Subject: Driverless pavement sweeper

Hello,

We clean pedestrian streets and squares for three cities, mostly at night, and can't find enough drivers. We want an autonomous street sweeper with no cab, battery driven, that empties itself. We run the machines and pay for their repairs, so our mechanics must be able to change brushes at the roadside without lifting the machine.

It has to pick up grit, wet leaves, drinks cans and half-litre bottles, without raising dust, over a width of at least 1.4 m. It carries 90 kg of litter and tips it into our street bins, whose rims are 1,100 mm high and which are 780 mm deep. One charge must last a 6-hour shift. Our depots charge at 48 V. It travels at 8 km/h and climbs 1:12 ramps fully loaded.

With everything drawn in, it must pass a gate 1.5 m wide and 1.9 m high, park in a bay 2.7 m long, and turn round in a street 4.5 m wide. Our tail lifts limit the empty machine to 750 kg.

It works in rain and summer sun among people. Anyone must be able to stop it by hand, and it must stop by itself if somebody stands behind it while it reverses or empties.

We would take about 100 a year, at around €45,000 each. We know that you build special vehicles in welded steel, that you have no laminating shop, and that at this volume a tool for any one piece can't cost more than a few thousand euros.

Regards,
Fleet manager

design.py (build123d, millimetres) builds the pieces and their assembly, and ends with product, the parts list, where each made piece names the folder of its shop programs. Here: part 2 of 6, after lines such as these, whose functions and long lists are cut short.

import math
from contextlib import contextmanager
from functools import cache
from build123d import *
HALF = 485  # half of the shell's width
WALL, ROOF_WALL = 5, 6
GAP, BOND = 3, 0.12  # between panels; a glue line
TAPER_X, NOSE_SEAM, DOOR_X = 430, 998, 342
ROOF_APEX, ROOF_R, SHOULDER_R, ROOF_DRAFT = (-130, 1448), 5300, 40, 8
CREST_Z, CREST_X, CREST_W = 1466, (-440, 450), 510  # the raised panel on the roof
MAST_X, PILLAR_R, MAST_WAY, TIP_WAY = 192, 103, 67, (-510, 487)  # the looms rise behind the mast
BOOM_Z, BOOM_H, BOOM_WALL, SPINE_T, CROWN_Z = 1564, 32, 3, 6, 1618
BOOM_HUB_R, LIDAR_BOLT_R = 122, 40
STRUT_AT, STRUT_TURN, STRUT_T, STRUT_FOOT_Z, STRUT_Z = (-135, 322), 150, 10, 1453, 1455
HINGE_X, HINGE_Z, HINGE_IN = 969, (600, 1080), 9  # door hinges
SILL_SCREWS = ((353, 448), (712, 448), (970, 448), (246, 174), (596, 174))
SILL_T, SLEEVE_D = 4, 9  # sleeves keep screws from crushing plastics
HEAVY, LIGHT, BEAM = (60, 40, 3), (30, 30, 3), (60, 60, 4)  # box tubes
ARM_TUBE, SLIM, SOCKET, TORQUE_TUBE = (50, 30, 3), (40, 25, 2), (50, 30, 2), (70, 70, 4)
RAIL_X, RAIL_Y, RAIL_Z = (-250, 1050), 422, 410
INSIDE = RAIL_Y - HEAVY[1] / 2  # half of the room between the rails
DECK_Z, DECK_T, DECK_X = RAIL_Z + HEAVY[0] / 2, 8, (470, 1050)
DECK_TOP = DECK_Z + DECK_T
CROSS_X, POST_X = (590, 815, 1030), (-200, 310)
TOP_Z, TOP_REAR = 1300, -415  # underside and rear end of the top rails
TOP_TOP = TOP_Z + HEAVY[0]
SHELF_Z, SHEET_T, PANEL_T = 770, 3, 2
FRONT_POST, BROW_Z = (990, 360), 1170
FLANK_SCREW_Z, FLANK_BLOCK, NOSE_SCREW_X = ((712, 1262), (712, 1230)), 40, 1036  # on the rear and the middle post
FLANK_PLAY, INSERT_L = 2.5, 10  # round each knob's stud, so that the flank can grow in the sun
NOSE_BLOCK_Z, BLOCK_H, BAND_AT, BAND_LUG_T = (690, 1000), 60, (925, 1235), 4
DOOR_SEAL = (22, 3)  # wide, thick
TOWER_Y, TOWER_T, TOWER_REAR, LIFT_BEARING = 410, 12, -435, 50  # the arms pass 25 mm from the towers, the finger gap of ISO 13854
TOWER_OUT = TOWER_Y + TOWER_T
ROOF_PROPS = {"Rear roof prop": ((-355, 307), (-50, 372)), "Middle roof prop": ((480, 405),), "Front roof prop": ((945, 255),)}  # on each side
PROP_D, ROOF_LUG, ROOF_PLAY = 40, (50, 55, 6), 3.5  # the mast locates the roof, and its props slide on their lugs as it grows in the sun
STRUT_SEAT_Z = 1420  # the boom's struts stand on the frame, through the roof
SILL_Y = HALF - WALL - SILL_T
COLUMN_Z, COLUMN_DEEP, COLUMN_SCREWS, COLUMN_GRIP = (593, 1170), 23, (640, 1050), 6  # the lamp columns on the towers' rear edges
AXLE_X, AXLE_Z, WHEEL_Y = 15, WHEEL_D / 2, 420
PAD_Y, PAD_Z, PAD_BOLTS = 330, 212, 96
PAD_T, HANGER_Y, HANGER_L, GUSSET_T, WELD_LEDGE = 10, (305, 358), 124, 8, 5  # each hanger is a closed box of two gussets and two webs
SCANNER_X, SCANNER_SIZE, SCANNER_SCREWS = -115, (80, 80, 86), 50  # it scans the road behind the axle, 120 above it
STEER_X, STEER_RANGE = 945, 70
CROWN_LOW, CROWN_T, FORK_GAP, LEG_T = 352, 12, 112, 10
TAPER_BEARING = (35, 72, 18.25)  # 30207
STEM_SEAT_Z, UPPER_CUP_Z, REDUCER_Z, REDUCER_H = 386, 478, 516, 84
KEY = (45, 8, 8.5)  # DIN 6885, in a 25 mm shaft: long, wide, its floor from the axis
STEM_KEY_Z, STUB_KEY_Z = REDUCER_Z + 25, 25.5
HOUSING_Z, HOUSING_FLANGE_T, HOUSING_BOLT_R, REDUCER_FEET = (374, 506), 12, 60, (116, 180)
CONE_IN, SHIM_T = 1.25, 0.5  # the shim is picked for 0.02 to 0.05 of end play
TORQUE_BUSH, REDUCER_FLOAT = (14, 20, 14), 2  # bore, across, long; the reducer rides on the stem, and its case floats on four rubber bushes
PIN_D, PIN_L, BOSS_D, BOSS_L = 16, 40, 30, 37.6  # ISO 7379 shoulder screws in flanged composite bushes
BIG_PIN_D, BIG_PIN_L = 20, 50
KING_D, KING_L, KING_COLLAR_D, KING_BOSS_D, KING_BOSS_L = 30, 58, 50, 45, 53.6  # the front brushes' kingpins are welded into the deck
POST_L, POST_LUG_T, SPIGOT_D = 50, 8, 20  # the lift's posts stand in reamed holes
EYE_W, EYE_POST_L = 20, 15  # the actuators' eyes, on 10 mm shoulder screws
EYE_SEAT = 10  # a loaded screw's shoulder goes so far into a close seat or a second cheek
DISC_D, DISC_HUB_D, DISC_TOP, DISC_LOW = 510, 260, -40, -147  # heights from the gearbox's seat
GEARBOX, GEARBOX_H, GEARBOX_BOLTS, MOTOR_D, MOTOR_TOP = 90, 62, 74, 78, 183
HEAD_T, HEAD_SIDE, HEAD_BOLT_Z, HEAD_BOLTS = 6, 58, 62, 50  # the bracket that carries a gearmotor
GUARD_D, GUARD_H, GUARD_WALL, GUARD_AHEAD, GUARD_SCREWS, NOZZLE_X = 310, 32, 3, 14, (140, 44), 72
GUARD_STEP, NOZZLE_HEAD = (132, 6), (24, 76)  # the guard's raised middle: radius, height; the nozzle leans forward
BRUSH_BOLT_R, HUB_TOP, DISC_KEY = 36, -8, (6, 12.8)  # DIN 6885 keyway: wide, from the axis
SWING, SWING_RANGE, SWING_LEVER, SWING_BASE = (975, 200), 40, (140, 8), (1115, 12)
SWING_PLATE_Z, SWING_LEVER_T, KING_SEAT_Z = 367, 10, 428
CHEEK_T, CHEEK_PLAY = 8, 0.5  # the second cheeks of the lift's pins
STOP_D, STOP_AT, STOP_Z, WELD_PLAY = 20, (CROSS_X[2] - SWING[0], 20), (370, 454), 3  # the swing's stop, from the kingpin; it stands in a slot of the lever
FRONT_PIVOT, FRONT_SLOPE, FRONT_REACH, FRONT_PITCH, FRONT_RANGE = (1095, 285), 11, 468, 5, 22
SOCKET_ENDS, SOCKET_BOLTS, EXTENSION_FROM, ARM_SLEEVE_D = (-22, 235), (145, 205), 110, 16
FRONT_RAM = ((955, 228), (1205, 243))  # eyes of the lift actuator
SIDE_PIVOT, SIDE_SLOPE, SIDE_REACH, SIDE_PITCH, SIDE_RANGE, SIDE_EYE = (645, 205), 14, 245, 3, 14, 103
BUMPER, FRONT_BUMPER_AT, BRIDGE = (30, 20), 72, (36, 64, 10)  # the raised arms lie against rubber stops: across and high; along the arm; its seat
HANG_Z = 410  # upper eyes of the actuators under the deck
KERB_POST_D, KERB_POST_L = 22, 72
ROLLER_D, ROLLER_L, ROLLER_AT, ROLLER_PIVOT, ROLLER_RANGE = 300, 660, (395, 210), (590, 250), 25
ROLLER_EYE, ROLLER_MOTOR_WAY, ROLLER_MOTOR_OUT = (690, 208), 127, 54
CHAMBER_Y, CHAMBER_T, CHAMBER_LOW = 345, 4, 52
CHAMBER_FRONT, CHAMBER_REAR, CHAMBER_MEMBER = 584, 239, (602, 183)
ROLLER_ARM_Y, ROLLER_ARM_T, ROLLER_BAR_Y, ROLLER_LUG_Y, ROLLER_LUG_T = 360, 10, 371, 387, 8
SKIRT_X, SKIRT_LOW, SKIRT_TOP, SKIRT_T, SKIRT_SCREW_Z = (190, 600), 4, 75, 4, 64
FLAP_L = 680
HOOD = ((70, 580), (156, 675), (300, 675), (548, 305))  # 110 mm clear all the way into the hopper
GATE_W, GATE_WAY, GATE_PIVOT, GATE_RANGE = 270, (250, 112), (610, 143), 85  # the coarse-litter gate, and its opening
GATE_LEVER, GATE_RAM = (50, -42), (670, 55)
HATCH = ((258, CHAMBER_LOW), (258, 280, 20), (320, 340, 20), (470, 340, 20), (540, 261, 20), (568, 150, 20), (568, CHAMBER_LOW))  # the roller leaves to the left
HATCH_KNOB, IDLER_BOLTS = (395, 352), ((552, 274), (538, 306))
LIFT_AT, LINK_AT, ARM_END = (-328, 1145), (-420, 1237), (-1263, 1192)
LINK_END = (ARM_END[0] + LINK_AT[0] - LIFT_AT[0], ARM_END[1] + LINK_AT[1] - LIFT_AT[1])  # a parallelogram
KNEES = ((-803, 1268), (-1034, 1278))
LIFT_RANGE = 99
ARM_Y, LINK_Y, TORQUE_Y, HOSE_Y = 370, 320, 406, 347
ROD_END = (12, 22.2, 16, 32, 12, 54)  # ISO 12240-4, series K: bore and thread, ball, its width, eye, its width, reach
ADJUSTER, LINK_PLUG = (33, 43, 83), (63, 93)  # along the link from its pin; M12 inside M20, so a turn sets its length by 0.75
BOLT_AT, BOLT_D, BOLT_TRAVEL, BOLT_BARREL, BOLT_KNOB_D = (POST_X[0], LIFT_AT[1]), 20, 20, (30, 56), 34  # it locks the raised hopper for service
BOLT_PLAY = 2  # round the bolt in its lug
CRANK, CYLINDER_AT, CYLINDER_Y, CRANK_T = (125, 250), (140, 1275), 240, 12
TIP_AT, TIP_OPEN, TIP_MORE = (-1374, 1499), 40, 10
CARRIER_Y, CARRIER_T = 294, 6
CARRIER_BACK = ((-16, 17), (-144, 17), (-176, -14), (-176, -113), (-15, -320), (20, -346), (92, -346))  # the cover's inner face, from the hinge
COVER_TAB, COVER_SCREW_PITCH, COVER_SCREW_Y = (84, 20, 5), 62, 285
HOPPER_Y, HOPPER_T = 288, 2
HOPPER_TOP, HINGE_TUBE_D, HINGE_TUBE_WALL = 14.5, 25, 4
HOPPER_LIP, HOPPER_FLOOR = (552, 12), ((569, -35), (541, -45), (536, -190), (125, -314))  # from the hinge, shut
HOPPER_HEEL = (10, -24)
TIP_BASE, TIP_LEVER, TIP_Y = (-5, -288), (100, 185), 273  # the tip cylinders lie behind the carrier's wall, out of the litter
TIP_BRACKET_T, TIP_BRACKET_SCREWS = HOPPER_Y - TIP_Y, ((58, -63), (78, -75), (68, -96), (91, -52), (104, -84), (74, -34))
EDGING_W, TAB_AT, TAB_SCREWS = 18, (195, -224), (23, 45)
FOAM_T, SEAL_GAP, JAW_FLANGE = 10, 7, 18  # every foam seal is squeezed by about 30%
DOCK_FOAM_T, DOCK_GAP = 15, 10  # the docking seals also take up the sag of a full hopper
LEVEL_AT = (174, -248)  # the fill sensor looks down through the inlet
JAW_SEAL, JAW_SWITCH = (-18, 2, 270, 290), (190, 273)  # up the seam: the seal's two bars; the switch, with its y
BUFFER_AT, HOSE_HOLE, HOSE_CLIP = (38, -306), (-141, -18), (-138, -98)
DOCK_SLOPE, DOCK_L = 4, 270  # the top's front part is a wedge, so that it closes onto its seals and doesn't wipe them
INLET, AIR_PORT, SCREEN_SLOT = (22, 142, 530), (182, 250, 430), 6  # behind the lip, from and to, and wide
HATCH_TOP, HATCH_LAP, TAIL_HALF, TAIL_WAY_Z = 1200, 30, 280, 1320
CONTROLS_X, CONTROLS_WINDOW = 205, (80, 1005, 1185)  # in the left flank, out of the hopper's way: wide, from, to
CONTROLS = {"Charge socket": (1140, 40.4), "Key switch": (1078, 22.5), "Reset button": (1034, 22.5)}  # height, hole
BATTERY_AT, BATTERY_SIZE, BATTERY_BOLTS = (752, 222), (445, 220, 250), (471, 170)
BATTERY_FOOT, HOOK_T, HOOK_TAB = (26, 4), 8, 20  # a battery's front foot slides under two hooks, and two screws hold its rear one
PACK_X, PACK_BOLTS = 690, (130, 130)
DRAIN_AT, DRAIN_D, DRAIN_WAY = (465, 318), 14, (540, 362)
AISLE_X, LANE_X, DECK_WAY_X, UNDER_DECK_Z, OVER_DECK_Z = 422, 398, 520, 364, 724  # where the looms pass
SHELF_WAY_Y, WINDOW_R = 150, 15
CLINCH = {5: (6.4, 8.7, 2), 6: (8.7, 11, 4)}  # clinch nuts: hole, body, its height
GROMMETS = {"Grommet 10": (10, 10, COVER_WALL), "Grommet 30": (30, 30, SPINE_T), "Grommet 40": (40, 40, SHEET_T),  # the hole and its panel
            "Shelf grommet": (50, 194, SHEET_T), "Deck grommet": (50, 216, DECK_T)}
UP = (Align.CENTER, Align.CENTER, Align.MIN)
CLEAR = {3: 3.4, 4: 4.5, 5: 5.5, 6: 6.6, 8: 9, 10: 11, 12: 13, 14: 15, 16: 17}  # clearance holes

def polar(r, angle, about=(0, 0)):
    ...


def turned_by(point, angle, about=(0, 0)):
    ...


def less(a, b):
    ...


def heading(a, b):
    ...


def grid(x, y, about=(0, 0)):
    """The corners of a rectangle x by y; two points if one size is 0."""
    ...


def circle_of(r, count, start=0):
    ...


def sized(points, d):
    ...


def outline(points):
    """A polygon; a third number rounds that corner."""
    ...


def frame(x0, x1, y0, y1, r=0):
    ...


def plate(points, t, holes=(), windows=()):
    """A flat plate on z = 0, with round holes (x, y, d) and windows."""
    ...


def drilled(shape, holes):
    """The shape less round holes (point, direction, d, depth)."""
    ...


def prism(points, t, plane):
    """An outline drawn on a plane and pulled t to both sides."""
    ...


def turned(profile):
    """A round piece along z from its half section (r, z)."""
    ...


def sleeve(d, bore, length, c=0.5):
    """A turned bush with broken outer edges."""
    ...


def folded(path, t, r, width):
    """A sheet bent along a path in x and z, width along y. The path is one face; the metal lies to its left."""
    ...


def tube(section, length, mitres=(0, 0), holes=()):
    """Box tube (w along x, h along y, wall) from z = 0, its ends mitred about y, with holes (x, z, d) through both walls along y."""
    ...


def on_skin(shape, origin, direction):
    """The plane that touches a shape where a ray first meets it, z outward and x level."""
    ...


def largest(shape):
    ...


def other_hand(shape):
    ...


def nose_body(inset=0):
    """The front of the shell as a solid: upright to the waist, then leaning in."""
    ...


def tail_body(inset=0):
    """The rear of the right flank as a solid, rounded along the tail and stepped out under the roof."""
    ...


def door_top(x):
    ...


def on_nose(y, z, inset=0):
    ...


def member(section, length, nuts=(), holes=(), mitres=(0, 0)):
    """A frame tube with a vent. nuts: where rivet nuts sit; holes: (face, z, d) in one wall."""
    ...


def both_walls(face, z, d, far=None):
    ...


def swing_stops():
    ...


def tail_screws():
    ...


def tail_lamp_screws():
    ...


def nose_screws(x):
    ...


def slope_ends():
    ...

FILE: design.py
def make_tower():
    """A closed wall beside the arm, with the lift's bearing and the link's post; the lift frame enters its slot from behind."""
    (x, z), bolts = LIFT_AT, FLANGE_UNITS[LIFT_BEARING][1]
    rear, front, low = TOWER_REAR, POST_X[0] - HEAVY[0] / 2, COLUMN_Z[0] - 20
    edge = [(front, low - 80), (front, TOP_Z), (TOP_REAR, TOP_Z), (rear - 10, LINK_AT[1] + 20, 10), (rear - 10, z + 40, 10), (rear, z + 28, 6),
            (x + 28, z + 28, 27), (x + 28, z - 28, 27), (rear, z - 28, 6), (rear, low, 20)]
    wall = plate(edge, TOWER_T, [*sized(grid(bolts, bolts, LIFT_AT), 12), (*LINK_AT, SPIGOT_D)])
    return drilled(wall, [((rear, h, TOWER_T / 2), (1, 0, 0), 5, 14) for h in COLUMN_SCREWS])


def battery_bolts(s):
    return grid(*BATTERY_BOLTS, (BATTERY_AT[0], s * BATTERY_AT[1]))[:2]


def battery_hooks():
    x = BATTERY_AT[0] + BATTERY_SIZE[0] / 2 + BATTERY_FOOT[0] + 1.5
    return [(x, y) for s in (-1, 1) for _, y in battery_bolts(s)]


def make_battery_hook():
    """Its tab stands in the deck; its throat has a lead-in."""
    foot = BATTERY_FOOT[1]
    return plate([(0, -DECK_T + 1), (HOOK_TAB, -DECK_T + 1), (HOOK_TAB, 0), (HOOK_TAB + 10, 0), (HOOK_TAB, 20, 6), (-20, 20, 6), (-20, foot + 3), (-10, foot), (0, foot)], HOOK_T)


def window(grommet, x, y):
    wide, long, _ = GROMMETS[grommet]
    return frame(x - wide / 2, x + wide / 2, y - long / 2, y + long / 2, WINDOW_R)


def make_deck():
    holes = [(STEER_X, 0, 90.5), *sized([polar(HOUSING_BOLT_R, a, (STEER_X, 0)) for a in (45, 135, 225, 315)], 8),
             *sized(grid(*REDUCER_FEET, (STEER_X, 0)) + grid(*PACK_BOLTS, (PACK_X, 0)), 8), *sized(nose_screws(NOSE_SCREW_X), 6), (*DRAIN_WAY, 20)]
    for s in (-1, 1):
        holes += [*sized(battery_bolts(s), 8), (SWING[0], s * SWING[1], KING_D + 0.2)]
    slots = [frame(x - 0.2, x + HOOK_TAB + 0.2, y - HOOK_T / 2 - 0.2, y + HOOK_T / 2 + 0.2) for x, y in battery_hooks()]
    return plate(frame(*DECK_X, -385, 385, 10), DECK_T, holes + sized(swing_stops(), STOP_D + 0.2), [window("Deck grommet", DECK_WAY_X, 0), *slots])


def make_axle_gusset():
    (inner, outer), low, under, top = HANGER_Y, PAD_Z + PAD_T, RAIL_Z - HEAVY[0] / 2, DECK_Z - 6
    return plate([(inner, low), (outer, low), (outer, 352, 15), (INSIDE + 34, 362), (INSIDE + 34, under), (INSIDE, under), (INSIDE, top), (inner, top, 10)], GUSSET_T)


def make_inner_web():
    y, top = HANGER_Y[0] + WELD_LEDGE, DECK_Z - 6 - WELD_LEDGE
    return folded([(INSIDE, top), (y, top), (y, PAD_Z + PAD_T)], SHEET_T, SHEET_T, HANGER_L)


def make_outer_web():
    y, under = HANGER_Y[1] - WELD_LEDGE - SHEET_T, RAIL_Z - HEAVY[0] / 2
    return folded([(INSIDE + 30, under), (y, under), (y, PAD_Z + PAD_T)], SHEET_T, SHEET_T, HANGER_L)


def make_axle_pad():
    """It reaches back to carry the scanner's member."""
    rear, front = SCANNER_X - AXLE_X - LIGHT[0] / 2 - WELD_LEDGE, HANGER_L / 2 + GUSSET_T + WELD_LEDGE
    return plate(frame(rear, front, -32, 32, 6), PAD_T, sized(grid(PAD_BOLTS, 0), 10))


def make_scanner_member():
    return member(LIGHT, 2 * HANGER_Y[1], holes=[hole for _, y in grid(0, SCANNER_SCREWS) for hole in both_walls((1, 0), HANGER_Y[1] + y, CLEAR[6])])


def pivot_post(length, d=BOSS_D, thread=12, depth=26):
    """A round post that takes a shoulder screw."""
    if length <= depth + 6:
        return sleeve(d, thread, length)
    return turned([(0, 0), (d / 2 - 0.5, 0), (d / 2, 0.5), (d / 2, length - 0.5), (d / 2 - 0.5, length), (thread / 2, length), (thread / 2, length - depth), (0, length - depth)])


def pivot_post_blank():
    return pivot_post(POST_L, depth=EYE_SEAT + 22)


def shoulder_seat(post):
    return drilled(post, [((0, 0, POST_L), (0, 0, -1), PIN_D, EYE_SEAT)])


def make_pivot_post():
    return shoulder_seat(pivot_post_blank())


def spigot_post(length, spigot, depth):
    """A post whose spigot stands in a plate's hole, tapped M12 so deep."""
    r, foot = BOSS_D / 2, SPIGOT_D / 2 - 0.02
    bore = [(6, -spigot)] if depth >= length + spigot else [(6, length - depth), (0, length - depth), (0, -spigot)]
    return turned([(foot - 0.5, -spigot), (foot, 0.5 - spigot), (foot, 0), (r, 0), (r, length - 0.5), (r - 0.5, length), (6, length), *bore])


def make_link_post():
    return spigot_post(TOWER_Y - LINK_Y - ROD_END[2] / 2, TOWER_T - 2, 26)


def carrier_post_blank():
    return spigot_post(POST_L, CARRIER_T, EYE_SEAT + 22)


def make_carrier_post():
    return shoulder_seat(carrier_post_blank())


def make_pivot_boss():
    return sleeve(BOSS_D, PIN_D + 2, BOSS_L)


def make_eye_post():
    return pivot_post(EYE_POST_L, 20, 8)


def make_kingpin():
    """Its spigot stands in the deck, and its collar is welded under it."""
    r, collar, seat = KING_D / 2 - 0.02, KING_COLLAR_D / 2, DECK_Z - KING_SEAT_Z
    end = seat + KING_L
    return turned([(0, 2 - DECK_T), (r - 0.5, 2 - DECK_T), (r, 2.5 - DECK_T), (r, 0), (collar, 0), (collar, seat), (r, seat), (r, end - 1), (r - 1, end), (6, end), (6, end - 30), (0, end - 30)])


def make_sill_post():
    return pivot_post(SILL_Y - ROLLER_LUG_Y - ROLLER_LUG_T, 16, 6, 18)


def make_long_sill_post():
    return pivot_post(SILL_Y - CHAMBER_Y - CHAMBER_T, 16, 6, 18)


def make_hanger_lug():
    high = DECK_Z - HANG_Z
    return plate([(-12, -12, 11), (12, -12, 11), (20, high), (-20, high)], 10, [(0, 0, 8)])


def make_swing_lug():
    x, y = SWING_BASE
    root = CROSS_X[2] + HEAVY[1] / 2
    return plate([(root, -24), (x + 14, -24, 12), (x + 14, 24, 12), (root, 24)], 10, [(x, -y, 8), (x, y, 8)])


def make_cylinder_lug():
    x, z = CYLINDER_AT
    rear, low = MAST_X - BEAM[0] / 2, TOP_TOP - BEAM[1]
    return plate([(x - 23, z - 23, 22), (x + 30, z - 23, 26), (MAST_X + 24, low - 10), (MAST_X + 24, low), (rear, low), (rear, TOP_TOP - 6), (rear - 12, TOP_TOP - 6), (x - 23, z + 20, 26)], CRANK_T, [(x, z, BIG_PIN_D)])


def hinge_seats():
    """The right door's hinges: the plane of each leaf, on the axis, which leans in with the seam."""
    seats = [on_skin(nose_body(WALL), (HINGE_X - 20, -600, z), (0, 1, 0)) for z in HINGE_Z]
    points = [p.origin - p.z_dir * HINGE_IN for p in seats]
    points = [q + p.x_dir * ((HINGE_X - q.X) / p.x_dir.X) for p, q in zip(seats, points)]
    axis = (points[1] - points[0]).normalized()
    return [Plane(q, x_dir=axis.cross(p.z_dir), z_dir=axis) for p, q in zip(seats, points)]


def hinge_screws():
    return [seat.origin + seat.z_dir.cross(Vector(1, 0, 0)) * 34 + seat.z_dir * k for seat in hinge_seats() for k in (-18, 18)]


def make_door_jamb():
    (low, a), (high, b) = [(p.origin.Z, -p.origin.Y - 12) for p in hinge_seats()]
    root = FRONT_POST[1] - 13
    return plate([(root, low - 45), (a + 3, low - 45, 8), (b - 3, high + 45, 8), (root, high + 45)], 4, [(-p.Y, p.Z, CLEAR[5]) for p in hinge_screws()] + [(FRONT_POST[1], z, 14) for z in NOSE_BLOCK_Z])


def nose_bracket(root, z, half, holes):
    """Screwed to the frame and bonded to the inside of the nose."""
    top, low = (on_nose(0, h, WALL).origin.X - 0.3 for h in (z + SHEET_T, z - 55))
    blank = folded([(low, z - 55), (top, z + SHEET_T), (root, z + SHEET_T)], SHEET_T, SHEET_T, 2 * half)
    plan = [(root, -half, 6), (root + 34, -half, 6), (top - 20, -30), (top + 30, -30), (top + 30, 30), (top - 20, 30), (root + 34, half, 6), (root, half, 6)]
    return drilled(blank & prism(plan, 2000, Plane.XY), [((x, y, z - 1), (0, 0, 1), d, SHEET_T + 2) for x, y, d in holes])


def make_lower_nose_bracket():
    return nose_bracket(NOSE_SCREW_X - 12, DECK_TOP, 80, sized(nose_screws(NOSE_SCREW_X), CLEAR[6]))


def make_upper_nose_bracket():
    x = FRONT_POST[0]
    return nose_bracket(x - 15, BROW_Z + LIGHT[0], 80, sized(nose_screws(x), CLEAR[6]))


def make_flank_block():
    high = HALF - WALL - RAIL_Y - HEAVY[1] / 2
    return drilled(plate(frame(-FLANK_BLOCK / 2, FLANK_BLOCK / 2, -FLANK_BLOCK / 2, FLANK_BLOCK / 2), high), [((0, 0, 0), (0, 0, 1), 7, 18)])


def nose_block(z):
    """Bonded in the nose's right corner; a screw comes through the front post."""
    x, y = FRONT_POST[0] + LIGHT[0] / 2, -FRONT_POST[1]
    with BuildPart() as block:
        with BuildSketch(Plane.XY.offset(z)):
            add(outline(frame(x, x + BLOCK_H, -HALF, y + 14)))
        extrude(amount=BLOCK_H / 2, both=True)
        add(nose_body(WALL), mode=Mode.INTERSECT)
    return drilled(block.part, [((x, y, z), (1, 0, 0), 5, 36)])


def make_right_low_nose_block():
    return nose_block(NOSE_BLOCK_Z[0])


def make_left_low_nose_block():
    return other_hand(make_right_low_nose_block())


def make_right_high_nose_block():
    return nose_block(NOSE_BLOCK_Z[1])


def make_left_high_nose_block():
    return other_hand(make_right_high_nose_block())


def band_seat():
    return FRONT_POST[1] + LIGHT[0] / 2 + BAND_LUG_T


def make_band_lug():
    return plate(frame(-20, 20, -52, 17, 6), BAND_LUG_T, [(0, 0, 6 + 2 * FLANK_PLAY)])


def make_right_band_block():
    """Holds the front end of the flank's band over the door."""
    x, z = BAND_AT
    with BuildPart() as block:
        with BuildSketch(Plane.XZ.offset(band_seat())):
            with Locations(BAND_AT):
                RectangleRounded(BLOCK_H, FLANK_BLOCK, 4)
        extrude(amount=HALF - band_seat())
        add(nose_body(WALL), mode=Mode.INTERSECT)
    return drilled(block.part, [((x, -band_seat(), z), (0, -1, 0), 7, 18)])


def make_left_band_block():
    return other_hand(make_right_band_block())


@cache
def make_right_door_seal():
    """A rubber strip behind the gap over the door, which leans toward the rain."""
    (wide, t), ends = DOOR_SEAL, (DOOR_X + 30, HINGE_X - 15)
    strip = [(x, door_top(x) + up) for x, up in zip((*ends, *ends[::-1]), (-wide / 2, -wide / 2, wide / 2, wide / 2))]
    stamp = extrude(Plane.XZ.offset(band_seat()) * outline(strip), amount=HALF, mode=Mode.PRIVATE)
    skin = (tail_body(WALL) & stamp) + (nose_body(WALL) & stamp)
    return largest(skin - Pos(0, t, 0) * skin)


def make_left_door_seal():
    return other_hand(make_right_door_seal())


def make_roof_lug():
    wide, reach, t = ROOF_LUG
    return plate(frame(-wide / 2, reach, -wide / 2, wide / 2, 8), t, [(0, 0, SLEEVE_D + 2 * ROOF_PLAY)])


def prop_seat(x, y):
    """The top of the lug under a roof prop: on the brow, a slope rail, or the top frame."""
    (a, b), t = slope_ends(), ROOF_LUG[2]
    if x < a[0] or abs(y) < FRONT_POST[1]:
        return Plane((x, y, (TOP_TOP if x < a[0] else BROW_Z + LIGHT[0]) + t))
    (px, pz), (ux, uz) = turned_by((x - a[0], LIGHT[0] / 2 + t), heading(a, b), a), polar(1, heading(a, b) + 90)
    return Plane((px, y, pz), x_dir=(uz, 0, -ux), z_dir=(ux, 0, uz))


def prop_cut(x, y):
    """A prop's foot, with x down the roof's slope; its length to the roof; and its mitre."""
    seat = prop_seat(x, y)
    ray = seat.origin - Vector(ROOF_APEX[0], 0, ROOF_APEX[1] - ROOF_R)
    along = ray.dot(seat.z_dir)
    length = math.sqrt((ROOF_R - ROOF_WALL - BOND / 2) ** 2 - ray.length**2 + along**2) - along
    return Plane(seat.origin, x_dir=ray - seat.z_dir * along, z_dir=seat.z_dir), length, (ray + seat.z_dir * length).get_angle(seat.z_dir)


def roof_prop(piece):
    """Bonded under the roof, with an insert in its foot."""
    return drilled(mitred_bar(PROP_D, *prop_cut(*ROOF_PROPS[piece][0])[1:]), [((0, 0, 0), (0, 0, 1), 7, 18)])


def make_rear_roof_prop():
    return roof_prop("Rear roof prop")


def make_middle_roof_prop():
    return roof_prop("Middle roof prop")


def make_front_roof_prop():
    return roof_prop("Front roof prop")


def make_strut_bracket():
    wide, _, t = ROOF_LUG
    bracket = folded([(INSIDE, TOP_Z + 15), (INSIDE, STRUT_SEAT_Z), (STRUT_AT[1] - 16, STRUT_SEAT_Z)], t, t, wide)
    return drilled(bracket, [((STRUT_AT[1], 0, STRUT_SEAT_Z), (0, 0, -1), CLEAR[6], t)])


def make_strut_post():
    """It is tight in the foot's rubber bush, which keeps the rain out."""
    return sleeve(TORQUE_BUSH[0] + 0.5, CLEAR[5], STRUT_Z - STRUT_SEAT_Z)


def hatch_knobs():
    return grid(480, 0, (0, HATCH_TOP - HATCH_LAP / 2))


def make_tail_panel():
    half = [(TAIL_HALF, HATCH_TOP - HATCH_LAP, 5), (TAIL_HALF, TOP_Z - 15, 10), (385, TOP_Z - 15, 8), (385, TOP_TOP + 26, 8)]
    holes = [(y, TOP_TOP - 15, CLEAR[6]) for y, _ in tail_lamp_screws()] + sized(hatch_knobs(), CLINCH[6][0])
    return plate([*half, *[(-y, z, r) for y, z, r in half[::-1]]], PANEL_T, holes, [frame(-24, 24, TAIL_WAY_Z - 7, TAIL_WAY_Z + 7, 6)])


def controls_window(out=0):
    wide, low, top = CONTROLS_WINDOW
    return frame(CONTROLS_X - wide / 2 - out, CONTROLS_X + wide / 2 + out, low - out, top + out, 12 + out)


def make_switch_bracket():
    """On the left middle post: it holds the charging socket, the key switch and the reset button behind the flank's window."""
    (wide, low, top), post, face = CONTROLS_WINDOW, POST_X[1] - HEAVY[0] / 2, HALF - WALL - SEAL_GAP
    with BuildPart() as bracket:
        with Locations(Pos(0, 0, (low + top) / 2) * Rot(-90, 0, 0)):
            add(folded([(post, INSIDE + 10), (post, face), (CONTROLS_X - wide / 2 - 18, face)], SHEET_T, SHEET_T, top - low + 36))
    return drilled(bracket.part, [((CONTROLS_X, face, z), (0, -1, 0), d, SHEET_T) for z, d in CONTROLS.values()])


def make_switch_seal():
    return plate(controls_window(14), FOAM_T, windows=[controls_window()])


def make_filter_hatch():
    """Four knobs free it; with the hopper raised, the cover and then the filter come out here."""
    x, low = TOP_REAR - PANEL_T, SHELF_Z - LIGHT[0]
    with BuildPart() as hatch:
        add(folded([(POST_X[0] + 15, low), (x, low), (x, HATCH_TOP)], PANEL_T, PANEL_T, 2 * TAIL_HALF))
        with BuildSketch(Plane.YZ.offset(x)):  # the fan's air leaves here
            with Locations((0, 960)):
                with GridLocations(130, 20, 3, 7):
                    SlotOverall(110, 8)
        extrude(amount=-PANEL_T, mode=Mode.SUBTRACT)
    return drilled(hatch.part, [((x, *p), (-1, 0, 0), CLEAR[6], PANEL_T) for p in hatch_knobs()] + [((*p, low), (0, 0, -1), CLEAR[6], PANEL_T) for p in tail_screws()])


def make_pillar():
    high = BOOM_Z - CREST_Z
    return drilled(turned([(0, 0), (6.5, 0), (7, 0.5), (7, high - 0.5), (6.5, high), (0, high)]), [((0, 0, 0), (0, 0, 1), 6, 18), ((0, 0, high), (0, 0, -1), 6, 18)])


def make_lidar_ring():
    high = CROWN_Z - BOOM_WALL - BOOM_Z - SPINE_T
    return drilled(sleeve(98, 60, high), [((x, y, 0), (0, 0, 1), CLEAR[6], high) for x, y in circle_of(LIDAR_BOLT_R, 3)])


# ---------------------------------------------------------------- steering
def make_fork_crown():
    return plate(frame(-42, 42, -FORK_GAP / 2 - LEG_T - 4, FORK_GAP / 2 + LEG_T + 4, 8), CROWN_T, [(0, 0, 30.2)])


def make_fork_leg():
    return plate([(-26, -28, 24), (26, -28, 24), (38, CROWN_LOW - AXLE_Z), (-38, CROWN_LOW - AXLE_Z)], LEG_T, [(0, 0, 25)])


def key_slot(shape, middle):
    with BuildPart() as shaft:
        add(shape)
        with BuildSketch(Plane.YZ.offset(KEY[2])):
            with Locations((0, middle)):
                SlotOverall(*KEY[:2], rotation=90)
        extrude(amount=6, mode=Mode.SUBTRACT)
    return shaft.part


def make_steering_stem():
    seat, top = TAPER_BEARING[0] / 2, REDUCER_Z + REDUCER_H + 2
    collar, step = CROWN_LOW + CROWN_T, UPPER_CUP_Z + 30
    stem = turned([(0, CROWN_LOW), (15, CROWN_LOW), (15, collar), (25, collar), (25, STEM_SEAT_Z - 1), (24, STEM_SEAT_Z), (seat, STEM_SEAT_Z), (seat, step - 1), (seat - 1, step),
                   (12.49, step), (12.49, top - 1), (11.5, top), (5, top), (5, top - 28), (0, top - 28)])
    return key_slot(stem, STEM_KEY_Z)


def make_steering_housing():
    (low, top), cup = HOUSING_Z, (TAPER_BEARING[1] - 0.06) / 2  # the cups are pressed in
    shoulder, flange = STEM_SEAT_Z + TAPER_BEARING[2], DECK_TOP + HOUSING_FLANGE_T
    body = turned([(cup + 0.8, low), (44, low), (45, low + 1), (45, DECK_TOP), (74, DECK_TOP), (74, flange), (45, flange), (45, top - 1), (44, top), (cup + 0.8, top), (cup, top - 0.8),
                   (cup, UPPER_CUP_Z), (31, UPPER_CUP_Z), (31, shoulder), (cup, shoulder), (cup, low + 0.8)])
    return drilled(body, [((x, y, flange), (0, 0, -1), CLEAR[8], HOUSING_FLANGE_T) for x, y in circle_of(HOUSING_BOLT_R, 4, 45)])


def make_stem_spacer():
    """The upper seal runs on it."""
    return sleeve(50, 35.1, REDUCER_Z - 4 - UPPER_CUP_Z - TAPER_BEARING[2])


def make_cone_spacer():
    """With the shim it sets the bearings: the end bolt clamps the inner rings, and not the rollers."""
    return sleeve(45, 35.1, UPPER_CUP_Z - STEM_SEAT_Z - TAPER_BEARING[2] + 2 * CONE_IN - SHIM_T)


def make_reducer_spacer():
    (d, _, length), shoulder, bore = TORQUE_BUSH, REDUCER_Z - REDUCER_FLOAT - DECK_TOP, CLEAR[8] / 2
    return turned([(bore, 0), (9.5, 0), (10, 0.5), (10, shoulder), (d / 2, shoulder), (d / 2, shoulder + length - 0.3), (d / 2 - 0.3, shoulder + length), (bore, shoulder + length)])


def make_front_axle():
    length = FORK_GAP + 2 * LEG_T - 0.5
    return turned([(0, -6), (17, -6), (17.5, -5.5), (17.5, 0), (12.48, 0), (12.48, length - 1), (11.5, length), (5, length), (5, length - 28), (0, length - 28)])


# ---------------------------------------------------------------- disc brush units
def make_head_bracket():
    """Carries a gearmotor beside its arm; turned round, it serves the other side."""
    half, top = NOZZLE_X + 12, HEAD_BOLT_Z + 16
    blank = folded([(-50, -HEAD_T), (HEAD_SIDE, -HEAD_T), (HEAD_SIDE, top)], HEAD_T, HEAD_T, 2 * half).rotate(Axis.Z, 90)
    plan = [(-48, -50, 6), (48, -50, 6), (half, -28, 10), (half, 28, 10), (45, 38), (45, 70), (-45, 70), (-45, 38), (-half, 28, 10), (-half, -28, 10)]
    holes = [(0, 0, 44), *sized(grid(GEARBOX_BOLTS, GEARBOX_BOLTS), 6), *sized(grid(*GUARD_SCREWS), 5), *sized(grid(2 * NOZZLE_X, 0), CLEAR[8])]
    return drilled(blank & prism(plan, 200, Plane.XY), [((x, y, 0), (0, 0, -1), d, HEAD_T) for x, y, d in holes] + [((x, HEAD_SIDE, HEAD_BOLT_Z), (0, -1, 0), CLEAR[8], HEAD_T) for x, _ in grid(HEAD_BOLTS, 0)])

def make_side_bracket():
    """The same for a side disc, which has neither guard nor nozzle."""
    blank = folded([(-GEARBOX / 2 - 2, -HEAD_T), (HEAD_SIDE, -HEAD_T), (HEAD_SIDE, HEAD_BOLT_Z + 12)], HEAD_T, HEAD_T, GEARBOX + 4).rotate(Axis.Z, 90)
    holes = [((x, y, 0), (0, 0, -1), d, HEAD_T) for x, y, d in [(0, 0, 44), *sized(grid(GEARBOX_BOLTS, GEARBOX_BOLTS), 6)]]
    return drilled(blank, holes + [((x, HEAD_SIDE, HEAD_BOLT_Z), (0, -1, 0), CLEAR[8], HEAD_T) for x, _ in grid(HEAD_BOLTS, 0)])


def make_brush_hub():
    with BuildPart() as hub:
        add(turned([(10, DISC_TOP), (47, DISC_TOP), (47, DISC_TOP + 10), (19, DISC_TOP + 10), (19, HUB_TOP - 0.5), (18.5, HUB_TOP), (10, HUB_TOP)]))
        with Locations((0, 0, HUB_TOP)):
            Box(DISC_KEY[1], DISC_KEY[0], 40, align=(Align.MIN, Align.CENTER, Align.MAX), mode=Mode.SUBTRACT)
    return drilled(hub.part, [((x, y, DISC_TOP), (0, 0, 1), 8, 10) for x, y in circle_of(BRUSH_BOLT_R, 3, 60)])


def guard_body(inset=0):
    (step, high), r, top, low = GUARD_STEP, GUARD_D / 2 - inset, -HEAD_T - inset, -HEAD_T - GUARD_H - 8
    step -= inset * math.tan(math.radians(22.5))
    return Pos(GUARD_AHEAD, 0) * turned([(0, low), (r + 0.6, low), (r - 2.1 + inset * 0.08, top - high, 13 - inset), (step + high, top - high, 2 + inset), (step, top, 5 - inset), (0, top)])


def guard_windows():
    with BuildSketch() as windows:
        Circle(61)
        SlotCenterPoint((NOZZLE_X / 2, 0), (NOZZLE_X, 0), 22)  # for the nozzle's nut
        for start in (-48, 16):
            SlotArc(CenterArc((GUARD_AHEAD, 0), 104, start, 32), 36)
    return windows.sketch


def make_brush_guard():
    with BuildPart() as guard:
        add(guard_body())
        split(bisect_by=Plane.XY.offset(-HEAD_T - GUARD_H))
        add(guard_body(GUARD_WALL), mode=Mode.SUBTRACT)
        extrude(guard_windows(), amount=-12, mode=Mode.SUBTRACT)
    return drilled(guard.part, [((x, y, 0), (0, 0, -1), CLEAR[5], 12) for x, y in grid(*GUARD_SCREWS)])


def head_holes(reach, lean):
    """Where a head bracket is screwed to an arm: (up, along, d)."""
    return [(*polar(x, lean, (reach, 0))[::-1], ARM_SLEEVE_D) for x, _ in grid(HEAD_BOLTS, 0)]


def arm_tube(section, ends, holes):
    return tube(section, ends[1] - ends[0], holes=[(up, along - ends[0], d) for up, along, d in holes])


def make_front_arm():
    return arm_tube(SOCKET, SOCKET_ENDS, [(0, 0, BOSS_D)] + [(0, along, CLEAR[8]) for along in SOCKET_BOLTS])


def make_arm_extension():
    holes = [(0, along, ARM_SLEEVE_D) for along in SOCKET_BOLTS] + [(0, along, 22) for along in range(266, 372, 35)]
    return arm_tube(SLIM, (EXTENSION_FROM, FRONT_REACH + 42), holes + head_holes(FRONT_REACH, FRONT_PITCH - FRONT_SLOPE))


def make_arm_sleeve():
    """Welded through a thin tube, so that a bolt doesn't crush it."""
    return sleeve(ARM_SLEEVE_D, CLEAR[8], SLIM[1])


def front_eye():
    return turned_by(less(FRONT_RAM[1], FRONT_PIVOT), -FRONT_SLOPE)


def make_arm_lug():
    (along, up), root = front_eye(), -SOCKET[0] / 2
    return plate([(along - 13, up - 13, 12), (along + 13, up - 13, 12), (along + 28, root), (along - 22, root)], 10, [(along, up, 8)])


def make_arm_cheek():
    along, up = front_eye()
    return plate([(along - 13, up - 13, 12), (along + 13, up - 13, 12), (along + 26, -8, 4), (along - 26, -8, 4)], CHEEK_T, [(along, up, 10)])


def seat_post_blank():
    return pivot_post(EYE_POST_L + 10, 20, 8)


def make_seat_post():
    return drilled(seat_post_blank(), [((0, 0, EYE_POST_L + 10), (0, 0, -1), 10, EYE_SEAT)])


def make_side_arm():
    return arm_tube(SLIM, (-22, SIDE_REACH + 40), [(0, 0, BOSS_D), (0, SIDE_EYE, CLEAR[8])] + head_holes(SIDE_REACH, SIDE_PITCH - SIDE_SLOPE))


def side_stop_root():
    """The second cross member's underside, along a side arm and over it."""
    return turned_by(less((CROSS_X[1], RAIL_Z - HEAVY[0] / 2), SIDE_PIVOT), -SIDE_SLOPE)


def mitred_bar(d, length, mitre):
    """Round bar from z = 0; its top falls toward +x."""
    with BuildPart() as bar:
        Cylinder(d / 2, length + d, align=UP)
        split(bisect_by=Plane(Pos(0, 0, length) * Rot(0, mitre, 0)), keep=Keep.BOTTOM)
    return bar.part


def make_stop_post():
    length = side_stop_root()[1] - SLIM[0] / 2 - BUMPER[1]
    return drilled(mitred_bar(BUMPER[0], length, SIDE_SLOPE), [((0, 0, 0), (0, 0, 1), 8, 24)])


def bridge_horn():
    """The front of a swing plate or cheek, which carries the stop bridge over the arm."""
    front, rear, up = FRONT_BUMPER_AT + BRIDGE[0] / 2, FRONT_BUMPER_AT - BRIDGE[0] / 2 - WELD_LEDGE, SOCKET[0] / 2 + BUMPER[1]
    return [(*turned_by((front, up - 20), FRONT_SLOPE, FRONT_PIVOT), 10), *[turned_by((along, up), FRONT_SLOPE, FRONT_PIVOT) for along in (front, rear)], (FRONT_PIVOT[0] - 20, SWING_PLATE_Z)]


def make_swing_plate():
    (x, z), (bx, bz) = FRONT_PIVOT, FRONT_RAM[0]
    return plate([(bx - 21, bz - 21, 16), (bx + 22, bz - 21, 16), (x - 40, z - 26, 30), (x + 20, z - 24, 20), *bridge_horn(), (bx - 21, SWING_PLATE_Z)], 10, [(x, z, 12), (bx, bz, 20.2)])


def make_stop_bridge():
    length, wide, t = BRIDGE
    return plate(frame(-length / 2, length / 2, -wide / 2, wide / 2, 4), t, [(0, 0, 8)])


def make_swing_cheek():
    x, z = FRONT_PIVOT
    return plate([(x - 22, z - 22, 20), (x + 20, z - 22, 20), *bridge_horn(), (x - 90, SWING_PLATE_Z), (x - 90, SWING_PLATE_Z - 22, 10), (x - 22, z + 20, 20)], CHEEK_T, [(x, z, PIN_D)])


def make_swing_stop():
    with BuildPart() as stop:
        Cylinder(STOP_D / 2, STOP_Z[1] - STOP_Z[0], align=UP)
    return stop.part


def make_swing_lever():
    (x, y), r = polar(*SWING_LEVER), math.hypot(*STOP_AT)
    half = SWING_RANGE / 2 - math.degrees(WELD_PLAY / r)  # the stop meets only the slot's ends
    with BuildPart() as lever:
        add(plate([(-42, -36, 20), (80, -46, 14), (x + 15, y - 14, 13), (x + 15, y + 14, 13), (80, 46, 14), (-42, 40, 8)], SWING_LEVER_T, [(0, 0, KING_BOSS_D + 0.2), (x, y, CLEAR[8])]))
        with BuildSketch():
            SlotArc(CenterArc((0, 0), r, -half, 2 * half), STOP_D + 2 * WELD_PLAY + 0.1)
        extrude(amount=SWING_LEVER_T, mode=Mode.SUBTRACT)
    return lever.part


def make_kingpin_boss():
    return sleeve(KING_BOSS_D, KING_D + 4, KING_BOSS_L)


def make_kerb_post():
    return sleeve(KERB_POST_D, CLEAR[8], KERB_POST_L + HEAVY[0])


# ---------------------------------------------------------------- roller chamber
def stowed(point):
    """Where a point of the shut hopper lies when it is home."""
    end = turned_by(less(ARM_END, LIFT_AT), LIFT_RANGE, LIFT_AT)
    return (point[0] + TIP_AT[0] - ARM_END[0] + end[0], point[1] + TIP_AT[1] - ARM_END[1] + end[1])


def mouth_plane():
    """The face of the chamber that the hopper's mouth docks on: x across, y up the slope, z toward the hopper."""
    low, top = stowed(HOPPER_FLOOR[0]), stowed(HOPPER_LIP)
    way = heading(low, top)
    x, z = polar(DOCK_GAP + 0.5, way - 90, ((low[0] + top[0]) / 2, (low[1] + top[1]) / 2))
    out = polar(1, way + 90)
    return Plane((x, 0, z), x_dir=(0, -1, 0), z_dir=(out[0], 0, out[1]))


def mouth_point(up, out=0):
    p = mouth_plane().from_local_coords((0, up, out))
    return (p.X, p.Z)


def skirt_screws():
    return [(SKIRT_X[0] + 25 + k * (SKIRT_X[1] - SKIRT_X[0] - 50) / 2, SKIRT_SCREW_Z) for k in range(3)]


def dock_plane(up=0):
    """The wedge on the stowed hopper's top: x from the lip to the rear, z up."""
    x, z = stowed(on_top(0, up))
    (a, b), (c, d) = polar(1, 180 - DOCK_SLOPE), polar(1, 90 - DOCK_SLOPE)
    return Plane((x, 0, z), x_dir=(a, 0, b), z_dir=(c, 0, d))


def flap_screws(length=FLAP_L, y=0):
    count = 2 + (length > GATE_W)
    return [(y + (length - 80) * (k / (count - 1) - 0.5), SKIRT_SCREW_Z) for k in range(count)]


def short_flaps():
    """The length of the fixed flaps beside the gate, and their middles."""
    length = (FLAP_L - GATE_W) / 2 - 2
    return length, [s * (FLAP_L - length) / 2 for s in (-1, 1)]


def front_flap_screws():
    length, middles = short_flaps()
    return [p for y in middles for p in flap_screws(length, y)]


def chamber_side_edge():
    (x, z), (_, pz), (rear, front) = ROLLER_PIVOT, SIDE_PIVOT, SKIRT_X
    top, back, ear = HOOD[1][1] + 13, HOOD[0][0] - 18, CHAMBER_MEMBER[0] + LIGHT[0] / 2 + WELD_LEDGE
    return [(front, CHAMBER_LOW), (front, 150, 10), (ear, 163, 4), (ear, pz + 23, 10), (x - 22, pz + 23, 10), (x - 22, z + 24, 10), (x + 18, z + 50, 10),
            (x + 18, RAIL_Z - 30), (505, RAIL_Z - 30), (HOOD[2][0] + 8, top, 10), (HOOD[1][0] - 8, top, 10), (back, HOOD[0][1] + 4, 10), (back, 544, 6),
            (205, 530, 10), (220, 470, 20), (220, 260, 20), (rear, 200, 20), (rear, CHAMBER_LOW)]


def shaft_slot(shape):
    with BuildPart() as side:
        add(shape)
        with BuildSketch():
            SlotArc(CenterArc(ROLLER_PIVOT, math.dist(ROLLER_PIVOT, ROLLER_AT), heading(ROLLER_PIVOT, ROLLER_AT), ROLLER_RANGE), 38)
        extrude(amount=CHAMBER_T, mode=Mode.SUBTRACT)
    return side.part


def make_chamber_side():
    return shaft_slot(plate(chamber_side_edge(), CHAMBER_T, sized(skirt_screws(), CLINCH[6][0])))


def make_hatch_side():
    return plate([*chamber_side_edge(), *HATCH], CHAMBER_T, sized([*skirt_screws()[::2], HATCH_KNOB], CLINCH[6][0]))


def make_roller_hatch():
    """It comes off with its skirt; one knob holds its tab, and two the skirt's strip."""
    with BuildPart() as hatch:
        with BuildSketch():
            add(outline(HATCH))
            offset(amount=-0.5, kind=Kind.INTERSECTION)
            with Locations(skirt_screws()[1]):
                Circle(CLINCH[6][0] / 2, mode=Mode.SUBTRACT)
        extrude(amount=CHAMBER_T)
    return shaft_slot(hatch.part)


def make_hatch_tab():
    return plate(frame(-40, 40, -42, 11, 5), SHEET_T, [(0, 0, CLEAR[6])])


def make_chamber_front():
    """The wall that leads the litter up, over the roller and back into the hopper's inlet."""
    foot = (HOOD[0][0], stowed(on_top(INLET[1] + 5, DOCK_GAP + SHEET_T))[1] + 0.1)
    wide, high = GATE_WAY
    with BuildPart() as wall:
        add(folded([foot, *HOOD, (CHAMBER_FRONT, 150), (CHAMBER_FRONT, CHAMBER_LOW)], SHEET_T, SHEET_T, 2 * CHAMBER_Y))
        add(prism(frame(-wide / 2, wide / 2, 0, high, 8), 10, Plane.YZ.offset(CHAMBER_FRONT)), mode=Mode.SUBTRACT)
    holes = [((CHAMBER_FRONT, y, z), (1, 0, 0), CLINCH[6][0], SHEET_T) for y, z in front_flap_screws()]
    return drilled(wall.part, [*holes, ((*LEVEL_AT, HOOD[1][1]), (0, 0, 1), 12.2, SHEET_T)])


def make_chamber_rear():
    x, top, low = CHAMBER_REAR - SHEET_T, mouth_point(38), mouth_point(0)
    knee = (x + 13, low[1] + (x + 13 - low[0]) * (top[1] - low[1]) / (top[0] - low[0]))
    wall = folded([top, knee, (x, 330), (x, CHAMBER_LOW)], SHEET_T, SHEET_T, 2 * CHAMBER_Y)
    wall -= prism(frame(-HOPPER_Y + 8, HOPPER_Y - 8, -20, 60, 6), 6, mouth_plane())
    return drilled(wall, [((x, y, z), (1, 0, 0), CLINCH[6][0], SHEET_T) for y, z in flap_screws()])


def make_chamber_member():
    return member(LIGHT, 2 * CHAMBER_Y)


def make_post_lug():
    """Two of these carry a side arm's post."""
    (x, z), (px, pz), half = CHAMBER_MEMBER, SIDE_PIVOT, LIGHT[0] / 2
    edge = [(x - 10, z + half), (x + half, z + half), (x + half, z - 11), (px + 24, pz - 22, 12), (px + 24, pz + 23, 12), (x + 14, pz + 23, 10)]
    return plate(edge, POST_LUG_T, [(px, pz, BOSS_D + 0.2)])


def horseshoe(foot, crotch, tips, outer, inner):
    """A U that opens toward its tips, from its half widths."""
    half = [(foot, outer, 4), (tips, outer, 2), (tips, inner, 2), (crotch, inner, 4)]
    return [*half, *[(x, -y, r) for x, y, r in half[::-1]]]


def make_mouth_gasket():
    return plate([(y, x, r) for x, y, r in horseshoe(-40, -20, 19, HOPPER_Y + 16, HOPPER_Y - 8)], DOCK_FOAM_T)


def hood_frame(t, half):
    return plate(horseshoe(INLET[1] + 19, INLET[1] - 2, -5.7, half, INLET[2] / 2), t)


def make_hood_flange():
    return hood_frame(SHEET_T, CHAMBER_Y)


def make_hood_gasket():
    return hood_frame(DOCK_FOAM_T, HOPPER_Y + 16)


def make_side_skirt():
    return plate(frame(*SKIRT_X, SKIRT_LOW, SKIRT_TOP, 3), SKIRT_T, sized(skirt_screws(), CLEAR[6]))


def make_skirt_strip():
    return plate(frame(*SKIRT_X, 2 * SKIRT_SCREW_Z - SKIRT_TOP, SKIRT_TOP, 3), SHEET_T, sized(skirt_screws(), CLEAR[6]))


def make_chamber_flap(length=FLAP_L):
    return plate(frame(-length / 2, length / 2, SKIRT_LOW, SKIRT_TOP, 3), SKIRT_T, sized(flap_screws(length), CLEAR[6]))


def make_flap_strip(length=FLAP_L):
    return plate(frame(-length / 2, length / 2, 2 * SKIRT_SCREW_Z - SKIRT_TOP, SKIRT_TOP, 3), SHEET_T, sized(flap_screws(length), CLEAR[6]))


def make_short_flap():
    return make_chamber_flap(short_flaps()[0])


def make_short_strip():
    return make_flap_strip(short_flaps()[0])


def make_gate_flap():
    return make_chamber_flap(GATE_W)


def make_gate_strip():
    return make_flap_strip(GATE_W)


def make_litter_gate():
    """It swings up between the side discs to let cans, cups and bottles in."""
    return plate(frame(-GATE_W / 2, GATE_W / 2, CHAMBER_LOW, GATE_WAY[1] + 10, 3), SHEET_T, sized(flap_screws(GATE_W), CLINCH[6][0]))


def gate_face():
    return CHAMBER_FRONT + 2 * SHEET_T + 1


def make_gate_lever():
    (x, z), (ex, ez) = GATE_PIVOT, polar(*GATE_LEVER, GATE_PIVOT)
    edge = [(gate_face(), SKIRT_TOP + 5), (ex + 16, ez - 13, 10), (ex + 13, ez + 12, 12), (x + 20, z - 11, 8), (x + 20, z + 20, 19), (x - 21, z + 20, 20), (x - 21, z - 14), (gate_face(), z - 18)]
    return plate(edge, 10, [(x, z, 12), (ex, ez, 8)])


def make_gate_lug():
    (x, z), (mx, mz), half = GATE_PIVOT, CHAMBER_MEMBER, LIGHT[0] / 2
    with BuildPart() as lug:  # a saddle for the boss
        add(plate([(x - 18, z + 4), (x + 18, z + 4), (x + 18, mz, 6), (mx + half, mz), (mx + half, mz - half), (x - 18, mz - half)], POST_LUG_T))
        with Locations(GATE_PIVOT):
            Cylinder(BOSS_D / 2, POST_LUG_T, align=UP, mode=Mode.SUBTRACT)
    return lug.part


def make_roller_lug():
    (x, z), low = ROLLER_PIVOT, SILL_SCREWS[-1][1] - 16
    return plate([(x - 18, RAIL_Z - 30), (x - 28, z, 40), (x - 12, low, 10), (x + 24, low, 10), (x + 28, z, 40), (x + 18, RAIL_Z - 30)], ROLLER_LUG_T, [(x, z, BOSS_D + 0.2)])


def make_roller_bar():
    length = 2 * ROLLER_BAR_Y
    with BuildPart() as bar:
        Cylinder(BOSS_D / 2, length, align=UP)
    return drilled(bar.part, [((0, 0, 0), (0, 0, 1), 12, 26), ((0, 0, length), (0, 0, -1), 12, 26)])


def roller_motor_bolts():
    return [polar(60, ROLLER_MOTOR_WAY + a, ROLLER_AT) for a in (-135, -62, 62, 135)]


def roller_bearing_bolts():
    return [turned_by(p, ROLLER_MOTOR_WAY + 45, ROLLER_AT) for p in grid(70, 70)]


def two_ended(a, big, b, small):
    """Two circles and their tangents."""
    way, lean = heading(a, b), math.degrees(math.acos((big - small) / math.dist(a, b)))
    with BuildSketch() as shape:
        for centre, r in ((a, big), (b, small)):
            with Locations(centre):
                Circle(r)
        add(outline([polar(big, way + lean, a), polar(big, way - lean, a), polar(small, way - lean, b), polar(small, way + lean, b)]))
    return shape.sketch


def make_roller_arm():
    with BuildPart() as arm:
        extrude(two_ended(ROLLER_AT, 70, ROLLER_PIVOT, 26), amount=ROLLER_ARM_T)
    holes = [(*ROLLER_AT, 40), (*ROLLER_PIVOT, BOSS_D + 0.2), *sized(roller_motor_bolts(), 8)]
    return drilled(arm.part, [((x, y, 0), (0, 0, 1), d, ROLLER_ARM_T) for x, y, d in holes])


def make_idler_root():
    (x, z), (low, top) = ROLLER_PIVOT, IDLER_BOLTS
    edge = [(x - 20, z - 27, 24), (x + 27, z - 27, 24), (x + 27, z + 22, 24), (top[0] + 6, top[1] + 14, 12), (top[0] - 18, top[1] + 12, 10), (low[0] - 12, low[1] - 8, 14)]
    return plate(edge, ROLLER_ARM_T, [(x, z, BOSS_D + 0.2), *sized(IDLER_BOLTS, 8)])


def make_idler_arm():
    """Two bolts free it, with the bearing and the stub."""
    (low, top), corners = IDLER_BOLTS, [polar(71, ROLLER_MOTOR_WAY + a, ROLLER_AT) for a in (0, 90, 180)]
    edge = [*[(*p, 14) for p in corners], (low[0] + 17, low[1] - 8, 12), (top[0] + 9, top[1] + 16, 12)]
    return plate(edge, ROLLER_ARM_T, [(*ROLLER_AT, 40), *sized(roller_bearing_bolts(), 10), *sized(IDLER_BOLTS, CLEAR[8])])


def make_roller_lever():
    length = math.dist(ROLLER_PIVOT, ROLLER_EYE)
    return plate([(-22, -24, 20), (length + 12, -12, 11), (length + 12, 12, 11), (-22, 24, 20)], 10, [(0, 0, BOSS_D + 0.2), (length, 0, 8)])


def make_roller_stub():
    a, b = 50, 50 + ROLLER_ARM_Y + 2 * ROLLER_ARM_T + 1.7 - ROLLER_L / 2
    return key_slot(turned([(0, 0), (11.5, 0), (12.48, 1), (12.48, a), (15.5, a), (15.5, b), (12.49, b), (12.49, b + 36), (11.5, b + 37), (0, b + 37)]), STUB_KEY_Z)


# ---------------------------------------------------------------- hopper lift
def arm_points():
    """The lift arm's centre line, from the torque tube's face to past the carrier's pin."""
    return [polar(TORQUE_TUBE[0] / 2, heading(LIFT_AT, KNEES[0]), LIFT_AT), *KNEES, polar(30, heading(KNEES[1], ARM_END), ARM_END)]


def arm_length(k, holes=()):
    points = arm_points()
    turns = [0, *[(heading(b, c) - heading(a, b) + 180) % 360 - 180 for a, b, c in zip(points, points[1:], points[2:])], 0]
    return tube(ARM_TUBE, math.dist(*points[k:k + 2]), (turns[k] / 2, -turns[k + 1] / 2), holes)


def make_arm_root():
    return arm_length(0)


def make_arm_middle():
    return arm_length(1)


def make_arm_end():
    return arm_length(2, [(0, math.dist(KNEES[1], ARM_END), BOSS_D)])


def make_lift_link():
    length = math.dist(LINK_AT, LINK_END)
    return arm_tube(SLIM, (LINK_PLUG[1], length + 22), [(0, length, BOSS_D)])


def make_link_plug():
    w, h = SLIM[0], ARM_TUBE[1]
    return plate(frame(-w / 2, w / 2, -h / 2, h / 2), LINK_PLUG[1] - LINK_PLUG[0], [(0, 0, 20)])


def make_link_seat():
    """Welded inside the carrier's side and reamed with it, for the shoulder of the link's pin"""
    return stack(0, (BOSS_D, EYE_SEAT - CARRIER_T), bore=PIN_D)


def make_torque_tube():
    return member(TORQUE_TUBE, 2 * TORQUE_Y)


def make_tube_plug():
    half = TORQUE_TUBE[0] / 2 - TORQUE_TUBE[2]
    return plate(frame(-half, half, -half, half, 3), 12, [(0, 0, 36)])


def make_lift_stub():  # runs in a UCF210, whose set screws hold it endwise
    end, r = TOWER_OUT + sum(FLANGE_UNITS[LIFT_BEARING][6:8]) - TORQUE_Y + 2, LIFT_BEARING / 2 - 0.01
    return turned([(0, -20), (17, -20), (18, -19), (18, 0), (r, 0), (r, end - 1), (r - 1, end), (0, end)])


def make_lift_crank():
    x, y = polar(CRANK[0], CRANK[1] - heading(LIFT_AT, KNEES[0]))
    half = TORQUE_TUBE[0] / 2
    return plate([(-50, -50, 16), (50, -50, 16), (x + 27, y - 20, 30), (x + 24, y + 26, 22), (x - 22, y + 26, 22), (-50, 50, 16)], CRANK_T, [(x, y, BIG_PIN_D)], [frame(-half, half, -half, half, 5)])


def make_lock_lug():
    """A saddle on the torque tube; at the top of the lift its eye stands before the safety bolt"""
    x, y = turned_by(less(BOLT_AT, LIFT_AT), -heading(LIFT_AT, KNEES[0]))
    half = TORQUE_TUBE[0] / 2
    edge = [(20, half), (20, 50, 6), (-48, 50, 16), (x - 26, y + 16, 24), (x - 26, y - 28, 24), (20, -52, 6), (20, -half), (-half, -half, 5), (-half, half, 5)]
    return plate(edge, CRANK_T, [(x, y, BOLT_D + 2 * BOLT_PLAY)])


def make_carrier_side():
    edge = [(-146, 19, 6), (22, 19, 14), (22, -56, 20), (46, -118, 10), (60, -128, 8), (92, -205, 40), (146, -285, 20), (140, -348, 14), (18, -350, 20), (-17, -323, 20), (-179, -114, 10), (-179, -13, 6)]
    return plate(edge, CARRIER_T, [(0, 0, PIN_D), (*less(LINK_END, TIP_AT), PIN_D), (*less(ARM_END, TIP_AT), SPIGOT_D), (*BUFFER_AT, CLEAR[8]), (*HOSE_HOLE, 30), (*HOSE_CLIP, 6)])


def jaw_way():
    return heading(HOPPER_FLOOR[-1], HOPPER_HEEL)


def on_jaw(up, behind=0):
    """A point at the seam where the clamshell shuts, from the hopper's lowest corner."""
    return turned_by((up, behind), jaw_way(), HOPPER_FLOOR[-1])


def on_top(back, up=0):
    """A point of the wedge on the hopper's top, from its lip."""
    return turned_by((back, -up), 180 - DOCK_SLOPE, HOPPER_LIP)


def make_carrier_wall():
    """The hopper shuts against it. At 68 degrees it keeps nothing back; its foot is turned back for stiffness."""
    low, top = JAW_SEAL[0] - 7, JAW_SEAL[-1] + 7
    return folded([on_jaw(low, SEAL_GAP + 24), on_jaw(low, SEAL_GAP), on_jaw(top, SEAL_GAP)], SHEET_T, SHEET_T, 2 * CARRIER_Y) - jaw_plane(SEAL_GAP) * Pos(*JAW_SWITCH[::-1]) * Cylinder(6.1, 8)


def jaw_plane(behind):
    """The seam's plane: x across, y up from the hopper's lowest corner, z toward the hopper."""
    (x, z), (a, b) = on_jaw(0, behind), polar(1, jaw_way() - 90)
    return Plane((x, 0, z), x_dir=(0, 1, 0), z_dir=(a, 0, b))


def cover_tabs():
    """Where the cover is screwed, on its top and its underside: x along it, z outward."""
    seats = []
    for a, b, along in ((*CARRIER_BACK[:2], 84), (*CARRIER_BACK[3:5], 170)):
        (x, z), way = polar(along, heading(a, b), a), polar(1, heading(a, b))
        seats.append(Plane((x, 0, z), x_dir=(way[0], 0, way[1]), z_dir=(way[1], 0, -way[0])))
    return seats


def make_carrier_back():
    """The cover over the tip cylinders."""
    cover = folded(CARRIER_BACK[::-1], HOPPER_T, HOPPER_T, 2 * CARRIER_Y - 1)
    return drilled(cover, [(seat.from_local_coords(p), seat.z_dir, CLEAR[5], HOPPER_T) for seat in cover_tabs() for p in grid(COVER_SCREW_PITCH, 2 * COVER_SCREW_Y)])


def make_cover_tab():
    length, wide, t = COVER_TAB
    out = CARRIER_Y - COVER_SCREW_Y
    return plate(frame(-length / 2, length / 2, out - wide, out, 2), t, sized(grid(COVER_SCREW_PITCH, 0), 5))


def make_jaw_seal():
    foot, low, high, top = JAW_SEAL
    up, y = JAW_SWITCH
    return plate(frame(1 - CARRIER_Y, CARRIER_Y - 1, foot, top, 3), FOAM_T, [(y, up, 19)], [frame(20 - y, y - 20, low, high, 6)])


def make_jaw_rim():
    """With the floor's lip it presses the seal all round. Its legs narrow toward the outlet"""
    hinge, header = math.hypot(*HOPPER_FLOOR[-1]), JAW_SEAL[2]
    half = [(TIP_Y - 0.3, hinge - HINGE_TUBE_D / 2 - 0.1), (TIP_Y - 0.3, hinge - 37), (HOPPER_Y, hinge - 37), (HOPPER_Y, 3), (HOPPER_Y - 10, 3), (HOPPER_Y - 26, 120, 30), (HOPPER_Y - 26, header, 10)]
    return plate([*half, *[(-p[0], *p[1:]) for p in half[::-1]]], HOPPER_T)


def make_hinge_rod():
    length = 2 * (CARRIER_Y + CARRIER_T)
    with BuildPart() as rod:
        Cylinder(PIN_D / 2, length, align=UP)
    return drilled(rod.part, [((0, 0, 0), (0, 0, 1), 6, 22), ((0, 0, length), (0, 0, -1), 6, 22)])


def make_tip_post():
    return pivot_post(CARRIER_Y - TIP_Y, depth=26)


def tab_screws():
    return [polar(along, TIP_OPEN, TAB_AT) for along in TAB_SCREWS]


def make_hopper_side():
    edge = [(-17, HOPPER_TOP + 3, 14), (50, HOPPER_TOP + 3), on_top(DOCK_L), HOPPER_LIP, *HOPPER_FLOOR, (*HOPPER_HEEL, 10), (-17, -17, 14)]
    return plate(edge, HOPPER_T, [(0, 0, HINGE_TUBE_D + 0.2), *sized(TIP_BRACKET_SCREWS, CLEAR[6]), *sized(tab_screws(), CLEAR[5])])
